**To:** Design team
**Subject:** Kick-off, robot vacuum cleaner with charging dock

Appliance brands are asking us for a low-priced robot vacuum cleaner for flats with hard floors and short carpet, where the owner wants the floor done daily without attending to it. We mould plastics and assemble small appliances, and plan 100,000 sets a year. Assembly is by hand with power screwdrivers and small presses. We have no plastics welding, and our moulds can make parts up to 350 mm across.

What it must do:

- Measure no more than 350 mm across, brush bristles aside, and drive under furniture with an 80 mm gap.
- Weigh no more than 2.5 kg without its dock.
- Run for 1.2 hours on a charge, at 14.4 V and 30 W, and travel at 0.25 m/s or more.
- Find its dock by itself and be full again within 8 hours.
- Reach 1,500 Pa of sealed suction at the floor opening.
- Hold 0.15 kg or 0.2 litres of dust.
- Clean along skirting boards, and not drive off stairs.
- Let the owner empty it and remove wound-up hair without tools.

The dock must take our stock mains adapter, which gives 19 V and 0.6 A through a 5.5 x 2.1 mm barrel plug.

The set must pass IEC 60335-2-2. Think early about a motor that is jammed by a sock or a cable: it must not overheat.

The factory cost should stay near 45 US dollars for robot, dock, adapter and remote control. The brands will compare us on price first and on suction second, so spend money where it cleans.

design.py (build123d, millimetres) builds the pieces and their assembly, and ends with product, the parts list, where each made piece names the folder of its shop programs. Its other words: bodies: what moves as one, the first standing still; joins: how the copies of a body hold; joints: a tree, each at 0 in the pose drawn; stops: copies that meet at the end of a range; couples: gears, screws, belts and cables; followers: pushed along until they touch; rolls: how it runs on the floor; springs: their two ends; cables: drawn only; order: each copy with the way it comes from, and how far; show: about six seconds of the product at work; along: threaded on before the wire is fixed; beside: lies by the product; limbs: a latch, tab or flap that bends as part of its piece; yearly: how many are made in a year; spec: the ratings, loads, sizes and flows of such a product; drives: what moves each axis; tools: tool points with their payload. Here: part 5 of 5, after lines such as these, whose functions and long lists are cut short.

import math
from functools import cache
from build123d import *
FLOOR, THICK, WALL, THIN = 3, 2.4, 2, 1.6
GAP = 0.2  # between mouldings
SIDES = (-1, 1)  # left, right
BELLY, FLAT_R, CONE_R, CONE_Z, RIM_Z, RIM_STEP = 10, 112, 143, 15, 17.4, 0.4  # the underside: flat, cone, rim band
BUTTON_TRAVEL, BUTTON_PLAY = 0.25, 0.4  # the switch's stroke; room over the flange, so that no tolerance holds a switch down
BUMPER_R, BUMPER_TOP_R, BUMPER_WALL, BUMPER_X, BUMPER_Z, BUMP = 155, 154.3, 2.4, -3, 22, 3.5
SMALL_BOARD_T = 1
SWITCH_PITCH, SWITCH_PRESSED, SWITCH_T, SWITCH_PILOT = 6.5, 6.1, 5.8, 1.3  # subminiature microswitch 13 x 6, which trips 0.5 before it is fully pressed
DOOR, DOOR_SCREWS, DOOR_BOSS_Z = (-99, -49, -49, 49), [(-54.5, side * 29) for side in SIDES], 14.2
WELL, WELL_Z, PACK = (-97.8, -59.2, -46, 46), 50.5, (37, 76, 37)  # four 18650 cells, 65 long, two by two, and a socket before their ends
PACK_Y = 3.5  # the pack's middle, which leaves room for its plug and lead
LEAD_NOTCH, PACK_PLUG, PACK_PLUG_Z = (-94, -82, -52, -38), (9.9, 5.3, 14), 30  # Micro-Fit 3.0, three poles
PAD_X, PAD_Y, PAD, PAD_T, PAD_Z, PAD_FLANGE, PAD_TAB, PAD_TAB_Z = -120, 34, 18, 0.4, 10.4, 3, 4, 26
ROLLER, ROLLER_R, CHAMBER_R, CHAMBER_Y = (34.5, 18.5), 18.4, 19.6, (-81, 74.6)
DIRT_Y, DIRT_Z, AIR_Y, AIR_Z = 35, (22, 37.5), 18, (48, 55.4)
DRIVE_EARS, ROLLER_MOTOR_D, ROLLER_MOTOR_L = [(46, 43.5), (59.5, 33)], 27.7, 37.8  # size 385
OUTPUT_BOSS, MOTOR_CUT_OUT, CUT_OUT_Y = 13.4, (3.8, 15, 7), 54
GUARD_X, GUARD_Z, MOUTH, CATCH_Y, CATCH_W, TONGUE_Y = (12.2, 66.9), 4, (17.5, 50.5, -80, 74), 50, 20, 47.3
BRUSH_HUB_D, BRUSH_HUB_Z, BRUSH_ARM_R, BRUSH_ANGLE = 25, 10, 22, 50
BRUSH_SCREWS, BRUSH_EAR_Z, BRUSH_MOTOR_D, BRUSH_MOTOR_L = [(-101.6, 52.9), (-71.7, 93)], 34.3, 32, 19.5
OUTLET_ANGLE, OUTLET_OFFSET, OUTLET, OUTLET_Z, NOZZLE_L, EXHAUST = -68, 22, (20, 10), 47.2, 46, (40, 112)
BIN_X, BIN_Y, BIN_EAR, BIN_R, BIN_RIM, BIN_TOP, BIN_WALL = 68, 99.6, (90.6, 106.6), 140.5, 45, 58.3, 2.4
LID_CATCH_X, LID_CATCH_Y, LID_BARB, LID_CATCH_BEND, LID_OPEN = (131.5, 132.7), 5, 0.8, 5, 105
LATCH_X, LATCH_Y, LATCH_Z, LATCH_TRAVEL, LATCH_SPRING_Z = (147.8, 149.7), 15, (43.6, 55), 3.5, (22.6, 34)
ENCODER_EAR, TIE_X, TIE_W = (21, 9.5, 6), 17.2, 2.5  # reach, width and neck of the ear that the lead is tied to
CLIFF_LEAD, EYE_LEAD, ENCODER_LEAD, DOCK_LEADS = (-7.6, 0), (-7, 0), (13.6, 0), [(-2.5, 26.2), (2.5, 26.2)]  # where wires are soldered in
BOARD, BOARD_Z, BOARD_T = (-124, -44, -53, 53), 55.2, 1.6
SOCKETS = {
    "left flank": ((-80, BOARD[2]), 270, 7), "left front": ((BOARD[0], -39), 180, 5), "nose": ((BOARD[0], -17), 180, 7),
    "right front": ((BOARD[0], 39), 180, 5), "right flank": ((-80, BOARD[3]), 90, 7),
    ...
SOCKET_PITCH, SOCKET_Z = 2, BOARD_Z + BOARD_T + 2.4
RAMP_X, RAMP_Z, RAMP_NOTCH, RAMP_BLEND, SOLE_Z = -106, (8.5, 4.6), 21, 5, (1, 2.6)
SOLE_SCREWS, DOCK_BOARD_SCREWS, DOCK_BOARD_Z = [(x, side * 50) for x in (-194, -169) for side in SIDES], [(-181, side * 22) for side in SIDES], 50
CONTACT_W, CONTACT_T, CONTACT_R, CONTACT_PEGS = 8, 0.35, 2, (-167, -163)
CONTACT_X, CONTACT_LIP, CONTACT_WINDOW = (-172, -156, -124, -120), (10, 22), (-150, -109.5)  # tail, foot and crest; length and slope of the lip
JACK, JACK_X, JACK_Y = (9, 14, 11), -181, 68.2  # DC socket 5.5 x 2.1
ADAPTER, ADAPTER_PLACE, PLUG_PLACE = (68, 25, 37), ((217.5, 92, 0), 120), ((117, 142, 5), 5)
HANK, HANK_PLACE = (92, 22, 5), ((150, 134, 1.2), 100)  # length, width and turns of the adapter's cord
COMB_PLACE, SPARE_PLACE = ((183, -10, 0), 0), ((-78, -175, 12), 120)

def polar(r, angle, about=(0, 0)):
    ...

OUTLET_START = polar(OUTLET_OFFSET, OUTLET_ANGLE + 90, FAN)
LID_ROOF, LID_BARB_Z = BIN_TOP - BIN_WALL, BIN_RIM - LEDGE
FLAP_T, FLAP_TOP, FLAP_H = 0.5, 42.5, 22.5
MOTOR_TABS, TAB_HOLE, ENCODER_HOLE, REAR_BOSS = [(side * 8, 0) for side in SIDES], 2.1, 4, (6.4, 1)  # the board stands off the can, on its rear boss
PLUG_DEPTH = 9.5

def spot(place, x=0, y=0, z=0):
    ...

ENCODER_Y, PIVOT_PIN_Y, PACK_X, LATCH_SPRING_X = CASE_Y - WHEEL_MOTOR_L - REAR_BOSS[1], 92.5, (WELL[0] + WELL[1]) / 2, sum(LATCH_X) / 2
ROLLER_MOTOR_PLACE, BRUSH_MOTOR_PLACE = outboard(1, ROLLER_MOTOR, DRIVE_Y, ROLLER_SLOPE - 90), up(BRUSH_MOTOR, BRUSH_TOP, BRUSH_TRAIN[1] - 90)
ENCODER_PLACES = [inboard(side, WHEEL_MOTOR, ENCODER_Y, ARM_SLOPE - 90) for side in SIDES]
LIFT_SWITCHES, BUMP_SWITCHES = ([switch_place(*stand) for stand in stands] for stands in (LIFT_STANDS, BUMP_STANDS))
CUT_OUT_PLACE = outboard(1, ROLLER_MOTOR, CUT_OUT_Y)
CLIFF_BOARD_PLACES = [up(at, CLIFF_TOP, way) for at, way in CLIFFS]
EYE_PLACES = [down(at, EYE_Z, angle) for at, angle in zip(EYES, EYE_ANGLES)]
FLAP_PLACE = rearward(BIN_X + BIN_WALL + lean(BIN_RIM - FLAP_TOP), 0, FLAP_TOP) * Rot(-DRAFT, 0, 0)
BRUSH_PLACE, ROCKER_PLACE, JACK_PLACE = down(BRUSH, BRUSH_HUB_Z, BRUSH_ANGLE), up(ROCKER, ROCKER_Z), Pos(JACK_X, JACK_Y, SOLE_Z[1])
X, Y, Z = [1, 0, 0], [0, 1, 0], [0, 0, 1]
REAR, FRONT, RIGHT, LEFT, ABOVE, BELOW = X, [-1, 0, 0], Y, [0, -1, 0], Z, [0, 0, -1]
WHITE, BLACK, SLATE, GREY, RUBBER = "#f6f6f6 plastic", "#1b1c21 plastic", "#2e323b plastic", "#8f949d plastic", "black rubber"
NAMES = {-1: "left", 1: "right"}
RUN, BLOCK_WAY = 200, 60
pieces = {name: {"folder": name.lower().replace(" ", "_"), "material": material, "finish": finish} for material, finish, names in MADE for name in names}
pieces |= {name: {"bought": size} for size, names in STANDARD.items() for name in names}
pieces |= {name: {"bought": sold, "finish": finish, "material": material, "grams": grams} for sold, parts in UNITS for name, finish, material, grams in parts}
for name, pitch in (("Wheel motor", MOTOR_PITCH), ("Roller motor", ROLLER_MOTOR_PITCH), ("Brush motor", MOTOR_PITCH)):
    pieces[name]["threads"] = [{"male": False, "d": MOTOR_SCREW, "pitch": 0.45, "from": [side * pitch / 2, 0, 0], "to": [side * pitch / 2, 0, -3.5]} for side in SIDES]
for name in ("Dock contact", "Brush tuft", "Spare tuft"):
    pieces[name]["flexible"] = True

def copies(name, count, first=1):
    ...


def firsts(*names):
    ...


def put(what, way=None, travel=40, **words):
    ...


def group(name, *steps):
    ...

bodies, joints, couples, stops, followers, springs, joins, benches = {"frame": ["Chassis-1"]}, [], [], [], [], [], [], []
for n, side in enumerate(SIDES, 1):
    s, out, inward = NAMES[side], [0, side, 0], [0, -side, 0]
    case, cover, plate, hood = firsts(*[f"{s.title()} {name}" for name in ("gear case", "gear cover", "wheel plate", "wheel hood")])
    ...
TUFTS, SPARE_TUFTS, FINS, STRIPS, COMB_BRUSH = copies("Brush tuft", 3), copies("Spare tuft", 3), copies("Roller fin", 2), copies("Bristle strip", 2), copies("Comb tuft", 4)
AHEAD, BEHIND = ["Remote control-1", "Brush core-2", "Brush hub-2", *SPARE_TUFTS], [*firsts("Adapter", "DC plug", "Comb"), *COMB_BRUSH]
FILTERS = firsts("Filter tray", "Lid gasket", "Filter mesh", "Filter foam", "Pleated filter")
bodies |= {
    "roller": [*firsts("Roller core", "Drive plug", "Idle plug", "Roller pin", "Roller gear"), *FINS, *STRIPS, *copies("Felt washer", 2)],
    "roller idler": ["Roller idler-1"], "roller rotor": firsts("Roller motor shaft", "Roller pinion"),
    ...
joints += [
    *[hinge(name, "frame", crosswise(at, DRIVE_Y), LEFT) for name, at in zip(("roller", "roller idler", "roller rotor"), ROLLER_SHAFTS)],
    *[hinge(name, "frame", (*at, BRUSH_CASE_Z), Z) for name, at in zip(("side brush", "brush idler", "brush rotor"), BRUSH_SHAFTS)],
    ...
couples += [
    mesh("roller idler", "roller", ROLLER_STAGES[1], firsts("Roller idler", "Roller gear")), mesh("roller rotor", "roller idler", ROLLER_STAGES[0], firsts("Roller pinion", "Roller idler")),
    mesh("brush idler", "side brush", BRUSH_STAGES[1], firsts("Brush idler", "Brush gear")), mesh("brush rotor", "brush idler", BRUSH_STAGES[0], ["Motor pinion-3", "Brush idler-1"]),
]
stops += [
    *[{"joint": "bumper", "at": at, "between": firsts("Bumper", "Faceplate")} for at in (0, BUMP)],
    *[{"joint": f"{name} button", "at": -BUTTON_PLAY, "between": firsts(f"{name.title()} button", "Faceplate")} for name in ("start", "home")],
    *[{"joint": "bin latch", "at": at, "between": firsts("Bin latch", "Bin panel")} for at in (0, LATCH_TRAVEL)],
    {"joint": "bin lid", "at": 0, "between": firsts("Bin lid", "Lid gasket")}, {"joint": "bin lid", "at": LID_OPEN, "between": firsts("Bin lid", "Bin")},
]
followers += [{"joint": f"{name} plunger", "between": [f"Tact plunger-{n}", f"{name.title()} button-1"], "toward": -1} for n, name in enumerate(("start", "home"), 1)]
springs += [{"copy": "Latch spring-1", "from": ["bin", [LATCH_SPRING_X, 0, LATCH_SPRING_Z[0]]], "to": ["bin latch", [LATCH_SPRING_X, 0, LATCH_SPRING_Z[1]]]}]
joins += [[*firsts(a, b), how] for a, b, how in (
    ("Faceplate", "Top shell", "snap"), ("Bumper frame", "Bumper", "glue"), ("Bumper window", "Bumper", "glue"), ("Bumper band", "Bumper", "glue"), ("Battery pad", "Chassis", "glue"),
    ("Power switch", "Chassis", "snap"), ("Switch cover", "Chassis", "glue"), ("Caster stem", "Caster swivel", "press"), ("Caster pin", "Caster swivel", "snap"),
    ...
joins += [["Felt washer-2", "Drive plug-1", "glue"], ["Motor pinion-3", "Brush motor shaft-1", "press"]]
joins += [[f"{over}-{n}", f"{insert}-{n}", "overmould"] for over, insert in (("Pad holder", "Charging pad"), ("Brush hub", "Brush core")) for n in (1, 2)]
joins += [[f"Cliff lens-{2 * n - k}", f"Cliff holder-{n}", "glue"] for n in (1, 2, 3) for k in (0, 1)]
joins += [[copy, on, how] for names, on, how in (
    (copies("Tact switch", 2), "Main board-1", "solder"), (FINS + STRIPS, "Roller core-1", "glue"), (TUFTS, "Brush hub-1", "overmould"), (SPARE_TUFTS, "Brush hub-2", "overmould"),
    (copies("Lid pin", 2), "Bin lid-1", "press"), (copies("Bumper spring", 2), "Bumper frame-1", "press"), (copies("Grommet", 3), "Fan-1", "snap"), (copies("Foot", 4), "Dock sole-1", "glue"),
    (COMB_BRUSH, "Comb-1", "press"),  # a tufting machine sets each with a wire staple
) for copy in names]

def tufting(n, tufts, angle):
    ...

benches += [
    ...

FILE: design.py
    group("roller drive", put("Roller gear case-1"), put(firsts("Roller bush", "Idler pin"), RIGHT), put("@roller motor", LEFT),
          put(copies("Roller motor screw", 2), RIGHT), put("Roller pinion-1", RIGHT), put("Roller gear-1", RIGHT), put("Roller idler-1", RIGHT),
          put("Roller gear cover-1", RIGHT), put(copies("Roller cover screw", 3), RIGHT)),
    group("roller unit", put("Roller housing-1"), put("@roller", BELOW), put("@roller drive", RIGHT, 70), put(copies("Roller case screw", 2), RIGHT), put("Bin gasket-1", REAR)),
    group("brush motor", put("Brush gear cover-1"), put(firsts("Brush motor", "Brush motor shaft"), ABOVE), put(copies("Brush motor screw", 2), BELOW), put("Motor pinion-3", BELOW)),
    group("brush drive", put("Brush gear case-1"), put(firsts("Brush bush", "Brush pin"), ABOVE), put("Brush gear-1", ABOVE), put("Brush idler-1", ABOVE), put("@brush motor", ABOVE)),
    group("side brush", *tufting(1, TUFTS, BRUSH_ANGLE)),
    group("spare brush", *tufting(2, SPARE_TUFTS, SPARE_PLACE[1])),
    group("fan", put(firsts("Fan", "Fan impeller")), put(copies("Grommet", 3), ABOVE, 10), put("Fan gasket-1", ABOVE), put("Exhaust duct-1", [*polar(1, OUTLET_ANGLE), 0])),
    group("intake", put("Intake duct-1"), put("Duct gasket-1", REAR)),
    group("main board", put("Main board-1"), *[put([f"Tact switch-{n}", f"Tact plunger-{n}"], ABOVE) for n in (1, 2)]),
    group("bumper", put("Bumper-1"), put("Bumper frame-1", BELOW), put(firsts("Bumper window", "Bumper band"), FRONT, 160), put(copies("Bumper spring", 2), REAR)),
    *[group(f"cliff module {n}", put(f"Cliff holder-{n}"), put(copies("Cliff lens", 2, 2 * n - 1), ABOVE)) for n in (1, 2, 3)],
    group("guard", put("Roller guard-1"), put("Scraper lip-1", path=[[0, 0, 1], [-10, 0, 0], [0, 0, 20]])),
    group("tub", put("Bin-1"), put("Inlet flap-1", path=[[10, 0, 0], [0, 0, 40]]), *[put(copy, ABOVE) for copy in FILTERS], put("Bin lid-1", ABOVE), put("Lid pin-1", LEFT), put("Lid pin-2", RIGHT)),
    group("bin", put("Bin panel-1"), put("Bin latch-1", FRONT), put("Latch spring-1", FRONT), put("@tub", FRONT, 80), put("Bin screw-1", BELOW)),
    group("sole", put("Dock sole-1"), put([*copies("Dock contact", 2), "DC socket-1"], ABOVE), put(copies("Foot", 4), BELOW)),
    group("dock", put("Dock housing-1"), put("Dock board-1", ABOVE), put("Beacon hood-1", ABOVE), put(copies("Beacon screw", 2), ABOVE), put("Dock band-1", ABOVE), put("Dock cap-1", ABOVE),
          put(copies("Cap screw", 2), BELOW, 60), put("@sole", BELOW), put(copies("Sole screw", 4), BELOW)),
    group("pack", put("Battery-1"), put("Battery plug-1", LEFT)),
    group("comb", put("Comb-1"), put(COMB_BRUSH, [*polar(1, COMB_PLACE[1] - 90), 0])),
]
order = [
    *benches, put("Chassis-1"), put(["@left pad", "@right pad"], BELOW), put(copies("Pad screw", 2), ABOVE),
    put([f"@cliff module {n}" for n in (1, 2, 3)], ABOVE), put(copies("Cliff board", 3), ABOVE), put(copies("Cliff screw", 3), ABOVE),
    put("@caster", BELOW), put("Caster clip-1", LEFT, 8), put(firsts("Power switch", "Power rocker"), BELOW), put("Switch cover-1", BELOW),
    *[put([f"Microswitch-{n}", f"Microswitch lever-{n}"], ABOVE) for n in range(1, 5)], put(copies("Switch screw", 4), ABOVE),
    put("@left module", BELOW, 70), put("@right module", BELOW, 70), put([*copies("Plate screw", 4), *copies("Edge screw", 2)], BELOW),
    put(firsts("Left wheel hood", "Right wheel hood"), ABOVE, 60), put(copies("Hood screw", 6), ABOVE, 60), put(copies("Wheel spring", 2), ABOVE),
    put("@roller unit", ABOVE, 70), put(copies("Housing screw", 4), ABOVE, 60), put("@brush drive", ABOVE), put(copies("Brush drive screw", 2), ABOVE),
    put("@fan", ABOVE), put(copies("Washer", 3), ABOVE), put(copies("Fan screw", 3), ABOVE), put("@intake", ABOVE), put(copies("Duct screw", 2), ABOVE),
    put("Nose weight-1", ABOVE), put(copies("Weight screw", 2), ABOVE),
    put(copies("Obstacle board", 5), ABOVE), put(copies("Sensor shroud", 5), ABOVE), put(copies("Sensor screw", 5), ABOVE), put("@main board", ABOVE), put(copies("Board screw", 4), ABOVE),
    put("@bin", REAR, 120), put("Top shell-1", ABOVE, 60), put(copies("Shell screw", 6), BELOW, 60),
    put("@bumper", FRONT, 170), put(firsts("Start button", "Home button"), ABOVE), put("Faceplate-1", ABOVE), put("Bumper strip-1", BELOW), put(copies("Strip screw", 6), BELOW),
    put("Battery pad-1", BELOW, 50), put("@pack", BELOW, 50),
    put("Battery door-1", path=[[3.3, 0, -1.2], [0, 0, -30]], turn={"at": [DOOR[0] + GAP, 0, BELLY + 0.5], "axis": Y, "angle": 20}), put(copies("Door screw", 2), BELOW),
    put("@guard", path=[[6, 0, -2], [0, 0, -30]], turn={"at": [GUARD_X[0], 0, BELLY + WALL], "axis": Y, "angle": 20}), put("@side brush", BELOW),
    put("Transit block-1", LEFT), put("Transit block-2", RIGHT), put("@dock", FRONT, 120),
    put(["@spare brush", "@comb", *firsts("Remote control", "Adapter", "DC plug")], ABOVE),
]

# Supply rails
#   19 V, 0.6 A: adapter, dock contacts, charging pads, socket "pads". A charger chip on the main board needs no controller: it wakes a flat pack
#     with a trickle, gives it 0.5 A up to 16.8 V, and stops when the pack's thermistor is too hot or too cold.
#   14.4 V, 2.1 A running, 4.8 A at most, 6.3 A slow fuse: the pack, socket "battery". The rocker at socket "power switch" carries only the gate
#     current of the MOSFET that breaks the plus, and so stops all drives.
#   3.3 V, 0.5 A: step-down converter on the main board, fed by pack or dock, for the controller, radio, gyroscope and infrared sensors.
# Loads and inputs
#   The 12 V motors are run at a duty that suits the pack's voltage.
#   Wheel motors, 0.3 A: an H-bridge each, which limits them to 0.78 A and so to their peak torque; with encoder and lift switch on sockets "left wheel" and "right wheel".
#   Roller motor, 0.5 A, and side brush motor, 0.1 A: a MOSFET, shunt and diode each, sockets "roller" and "side brush". The controller stops the
#     roller at 2 A, or after 5 s over 0.7 A; the thermal switch on its can does so without the controller.
#   Wheel and side brush motors have a PTC resistor inside, in series with the brushes, which chokes a jam's current without the controller.
#   Off the dock, the controller reverses the wheels only along the track that the robot has just driven forward.
#   Fan, 1 A: its own driver, with speed command and signal, socket "fan".
#   Obstacle boards, cliff boards and bump switches: controller inputs, sockets "left flank" to "right flank".
RED, BLUE, DARK = "#c22 plastic", "#3558a8 plastic", "#111 plastic"


def cable(d, finish, *points, body="frame"):
    return {"d": d, "finish": finish, "through": [[p[0], [round(v, 1) for v in p[1]]] if isinstance(p[0], str) else [body, [round(v, 1) for v in p]] for p in points]}


def lead(socket, pole, d, finish, *points):
    """A cable from a socket of the main board; pole counts from the socket's middle."""
    at, way, poles = SOCKETS[socket]
    mouth = polar(pole * SOCKET_PITCH, way + 90, at)
    return cable(d, finish, (*polar(-2, way, mouth), SOCKET_Z), (*polar(3, way, mouth), SOCKET_Z), *points)


def twin(socket, d, ends, *points):
    """A red and a black wire side by side, each to its own terminal."""
    way = SOCKETS[socket][1] + 90
    return [lead(socket, side / 2, d, finish, *[(*polar(side * 0.6 * d, way, p), p[2]) for p in points], *end) for side, finish, end in zip(SIDES, (RED, DARK), ends)]


def loom(socket, pole, d, *points):
    way = SOCKETS[socket][1] + 90

    def beside_it(point, side):
        body, at = point if isinstance(point[0], str) else ("frame", point)
        return body, (*polar(side * d / 4, way, at), at[2])

    return [lead(socket, pole + side * d / 4 / SOCKET_PITCH, d / 2, finish, *[beside_it(p, side) for p in points]) for side, finish in zip(SIDES, (BLUE, DARK))]


def tab(place, length, side):
    return [spot(place, side * MOTOR_TABS[1][0], 0, -length - reach) for reach in (6, 1.8)]


def cut_out_lead(side):
    thick, length, width = MOTOR_CUT_OUT
    return [spot(CUT_OUT_PLACE, -(ROLLER_MOTOR_D + thick) / 2, -side * width / 4, -length / 2 - reach) for reach in (5.5, -0.5)]


def terminals(place):
    return [[spot(place, x, y, SWITCH_T / 2) for y in (-9, -4.5)] for x in (-5.08, 0)]


def to_eye(k):
    return [spot(EYE_PLACES[k], *EYE_LEAD, z) for z in (9, SMALL_BOARD_T)]


def to_cliff(k, drop):
    return [spot(CLIFF_BOARD_PLACES[k], *CLIFF_LEAD, z) for z in (-drop, 0)]


def to_beacon(k, side):
    x, y = DOCK_LEADS[k]
    return [(JACK_X + x, side * out, z) for out, z in ((38, 36), (38, 48), (34, 57), (y + 1, 56), (y, DOCK_BOARD_Z + BOARD_T))]


cables = [
    *loom("battery", 0, 3.4, (-94, -64, 54), (-89, -58, 48), (-88, -46, 46), (-89, -42, 38), (-90, -42, 24), (-80, -42, 17), (-68, -42, 22),
          (-70, -43, PACK_PLUG_Z), (PACK_X + 1, -42.5, PACK_PLUG_Z), (PACK_X, PACK_Y + PLUG_DEPTH + 0.4 - PACK[1] / 2 - PACK_PLUG[2], PACK_PLUG_Z)),  # with slack to draw the pack out and unplug it
    *twin("power switch", 1.2, [[spot(ROCKER_PLACE, x, 0, z) for z in (-23, -16)] for x in (5, 0)], (-20, 50, 62), (22, 62, 63), (44, 86, 58), (47, 108, 53)),
    lead("pads", 1, 1.2, RED, (-132, 12, 53), (-122, 8, 45), (-116, -10, 43), (-119, -23, 35), (PAD_X, PAD / 2 - PAD_Y, PAD_TAB_Z - 1)),
    lead("pads", -1, 1.2, DARK, (-132, 16, 53), (-124, 19, 42), (-120, 24, 33), (PAD_X, PAD_Y - PAD / 2, PAD_TAB_Z - 1)),
    *loom("fan", 0, 2.4, (-35, -29, 55), (-33, -34, 42), (-30, -28, 30), (-22, -14, 28)),
    *twin("roller", 1.4, [[(-8, 38, 53), *cut_out_lead(1)], [(-5, 29, 56), *tab(ROLLER_MOTOR_PLACE, ROLLER_MOTOR_L, 1)]], (-25, 27, 58)),
    cable(1.4, RED, *reversed(cut_out_lead(-1)), (-2, 34, 42), *tab(ROLLER_MOTOR_PLACE, ROLLER_MOTOR_L, -1)),
    *twin("side brush", 1.2, [[spot(BRUSH_MOTOR_PLACE, side * MOTOR_TABS[1][0], 0, -BRUSH_MOTOR_L - 1.8)] for side in SIDES], (-100, 63, 61)),
    *loom("nose", -1.5, 1.8, (-133, -12, 55), (-128, -3, 52), *to_eye(2)),
    *loom("nose", 0.5, 1.6, (-133, -18, 54), (-138, -14, 44), (-141, -12, 37), (-143.5, 0, 35.5), *to_cliff(0, 5)),
]

for n, side in enumerate(SIDES):
    s, eye_front, eye_flank, cliff = NAMES[side], 2 - side, 2 - 2 * side, 2 - n
    lift_wires, bump_wires = terminals(LIFT_SWITCHES[n]), terminals(BUMP_SWITCHES[n])
    # Both sides' sockets have one pin-out: the lift switch lies on pins 5 and 6, the bump switch on 5 and 7, the cliff signal on 6
    lift_poles, bump_poles = (2.5, 1.5)[::side], (1, 3)[::side]
    over_loom = [[(-64.5, 63 - 1.5 * k, 61.5)] if side > 0 else [] for k in range(2)]
    cables += [
        *loom(f"{s} wheel", -1, 2.4, (-67, side * 64, 55), (-66, side * 70, 47), (-58, side * 70, 52),  # a slack loop to the arm
              *[(f"{s} arm", spot(ENCODER_PLACES[n], x, 0, SMALL_BOARD_T + z)) for x, z in ((TIE_X + 6, 4.5), (TIE_X + 3, 0.9), (TIE_X, 0.65), (ENCODER_LEAD[0], 0.6))]),
        *[lead(f"{s} wheel", lift_poles[k], 1, DARK, *over_loom[k], (-48, side * (63 - 1.2 * k), 57), (-24, side * (70 - 1.2 * k), 47), (-13, side * 77, 39), *end) for k, end in enumerate(lift_wires)],
        *loom(f"{s} front", 0, 1.8, (-131, side * 39, 56), (-125, side * 39, 52), *to_eye(eye_front)),
        *[lead(f"{s} flank", bump_poles[k], 1, DARK, (-74 - 2 * k, side * 70, 53), (-69.5 - 1.5 * k, side * 92, 50), (-68.8 - 1.7 * k, side * (100 - k), 40),
               (-68.4 - 2.6 * k, side * (105 - 2 * k), 34), pin) for k, (behind, pin) in enumerate(bump_wires)],
        *loom(f"{s} flank", 0, 1.8, (-79, side * 70, 58), (-78, side * 92, 55), *to_eye(eye_flank)),
        *loom(f"{s} flank", 2, 1.6, (-77, side * 68, 61), (-74, side * 94, 57), (-69.5, side * 106, 50), (-70.5, side * 116, 42), *to_cliff(cliff, 11)),
        cable(1.2, (RED, DARK)[n], spot(JACK_PLACE, 2.2 * side, -JACK[1] - 2, 5.2), (JACK_X + 2 * side, 46, 14), (JACK_X + side, 24 * side + 16, 26), *to_beacon(0, side), body="dock"),
        cable(1.2, (RED, DARK)[n], (CONTACT_X[0] + 2, side * PAD_Y, SOLE_Z[1] + CONTACT_T), (CONTACT_X[0] - 2, side * PAD_Y, 10), *to_beacon(1, side), body="dock"),
    ]


def hank():
    """The adapter's cord, wound in figures of eight."""
    (length, width, turns), place = HANK, Location(*HANK_PLACE)
    ways = [(k / 12, polar(1, 30 * k)[0], polar(1, 60 * k)[1]) for k in range(1, 12 * turns)]
    return [spot(place, u * (length / 2 - 1.5 * turn), v * (width / 2 + math.sin(2.4 * turn)), 2.8 * turn) for turn, u, v in ways]


adapter_end = [spot(Location(*ADAPTER_PLACE), ADAPTER[0] + x, y, z) for x, y, z in ((10, 0, ADAPTER[2] / 2), (20, 2, ADAPTER[2] / 2), (30, 14, 8))]
plug_end = [spot(Location(*PLUG_PLACE), x, y, z) for x, y, z in ((17, 36, 6), (10, 28, 1), (9, 18, 0))]
cables += [cable(2.4, RUBBER, *adapter_end, *hank(), *plug_end, body="accessories")]

product = {
    "name": "Robot vacuum cleaner with dock",
    "yearly": 100000,
    "pieces": pieces,
    "bodies": bodies,
    "joins": joins,
    "joints": joints,
    "stops": stops,
    "couples": couples,
    "followers": followers,
    "springs": springs,
    "limbs": [{"name": "inlet flap", "of": "Inlet flap-1", "box": [[-DIRT_Y - 3, -FLAP_H - 1, -1], [DIRT_Y + 3, -4, 1]], "at": spot(FLAP_PLACE, y=-4), "axis": LEFT, "range": [0, 50]},
              {"name": "lid catch", "of": "Bin lid-1", "box": [[LID_CATCH_X[0] - 1, -LID_CATCH_Y - 1, LID_BARB_Z - 3], [LID_CATCH_X[1] + 2, LID_CATCH_Y + 1, LID_ROOF]],
               "at": [sum(LID_CATCH_X) / 2, 0, LID_ROOF], "axis": Y, "range": [0, LID_CATCH_BEND]}],
    "rolls": {"along": FRONT, "wheels": [["left wheel", "Tyre-1"], ["right wheel", "Tyre-2"], ["caster roller", "Caster roller-1"]]},
    "drives": [
        *[{"joint": f"{NAMES[side]} wheel", "by": [f"Wheel motor-{n}", f"Wheel motor shaft-{n}"], "rated": 0.11, "peak": 0.6, "speed": 510} for n, side in enumerate(SIDES, 1)],
        {"joint": "roller", "by": firsts("Roller motor", "Roller motor shaft"), "rated": 0.04, "peak": 0.12, "speed": 6600},
        {"joint": "side brush", "by": firsts("Brush motor", "Brush motor shaft"), "rated": 0.03, "peak": 0.15, "speed": 900},
        {"joint": "fan", "by": firsts("Fan", "Fan impeller"), "rated": 0.006, "peak": 0.012, "speed": 108000},
    ],
    "tools": [{"on": "Bin-1", "at": [(BIN_X + BIN_R) / 2, 0, BELLY + 10], "payload_kg": 0.15}],
    "cables": cables,
    "order": order,
    "beside": AHEAD + BEHIND,
    "show": [
        {"move": {"left transit block": BLOCK_WAY, "right transit block": BLOCK_WAY, "accessories": RUN + 130}, "seconds": 0.7},
        {"move": {"start button": BUTTON_TRAVEL}, "seconds": 0.2},
        {"move": {"start button": 0, "roll": -RUN, "dock": RUN, "accessories": 130, "roller": 1440, "side brush": 720, "fan": 3600}, "seconds": 2, "steady": True},
        {"move": {"roll": -60, "dock": 60, "accessories": RUN + 70, "roller": 2880, "side brush": 1440, "fan": 7200}, "seconds": 2, "steady": True},
        {"move": {"bumper": BUMP, "bin latch": LATCH_TRAVEL}, "seconds": 0.3},
        {"move": {"bumper": 0, "bin": 120}, "seconds": 0.8},
        {"move": {"lid catch": LID_CATCH_BEND}, "seconds": 0.2},
        {"move": {"bin lid": LID_OPEN}, "seconds": 0.5},
    ],
    "spec": {
        "grams": 2320,
        "volts": 14.4, "watts": 30, "run_hours": 1.2,
        "flows": [{"of": "air", "in": [ROLLER[0] + 12, 0, GUARD_Z + 6], "out": [*[round(v, 1) for v in polar(EXHAUST[1] - 4, OUTLET_ANGLE, OUTLET_START)], OUTLET_Z], "open": {"inlet flap": 50}}],
    },
}
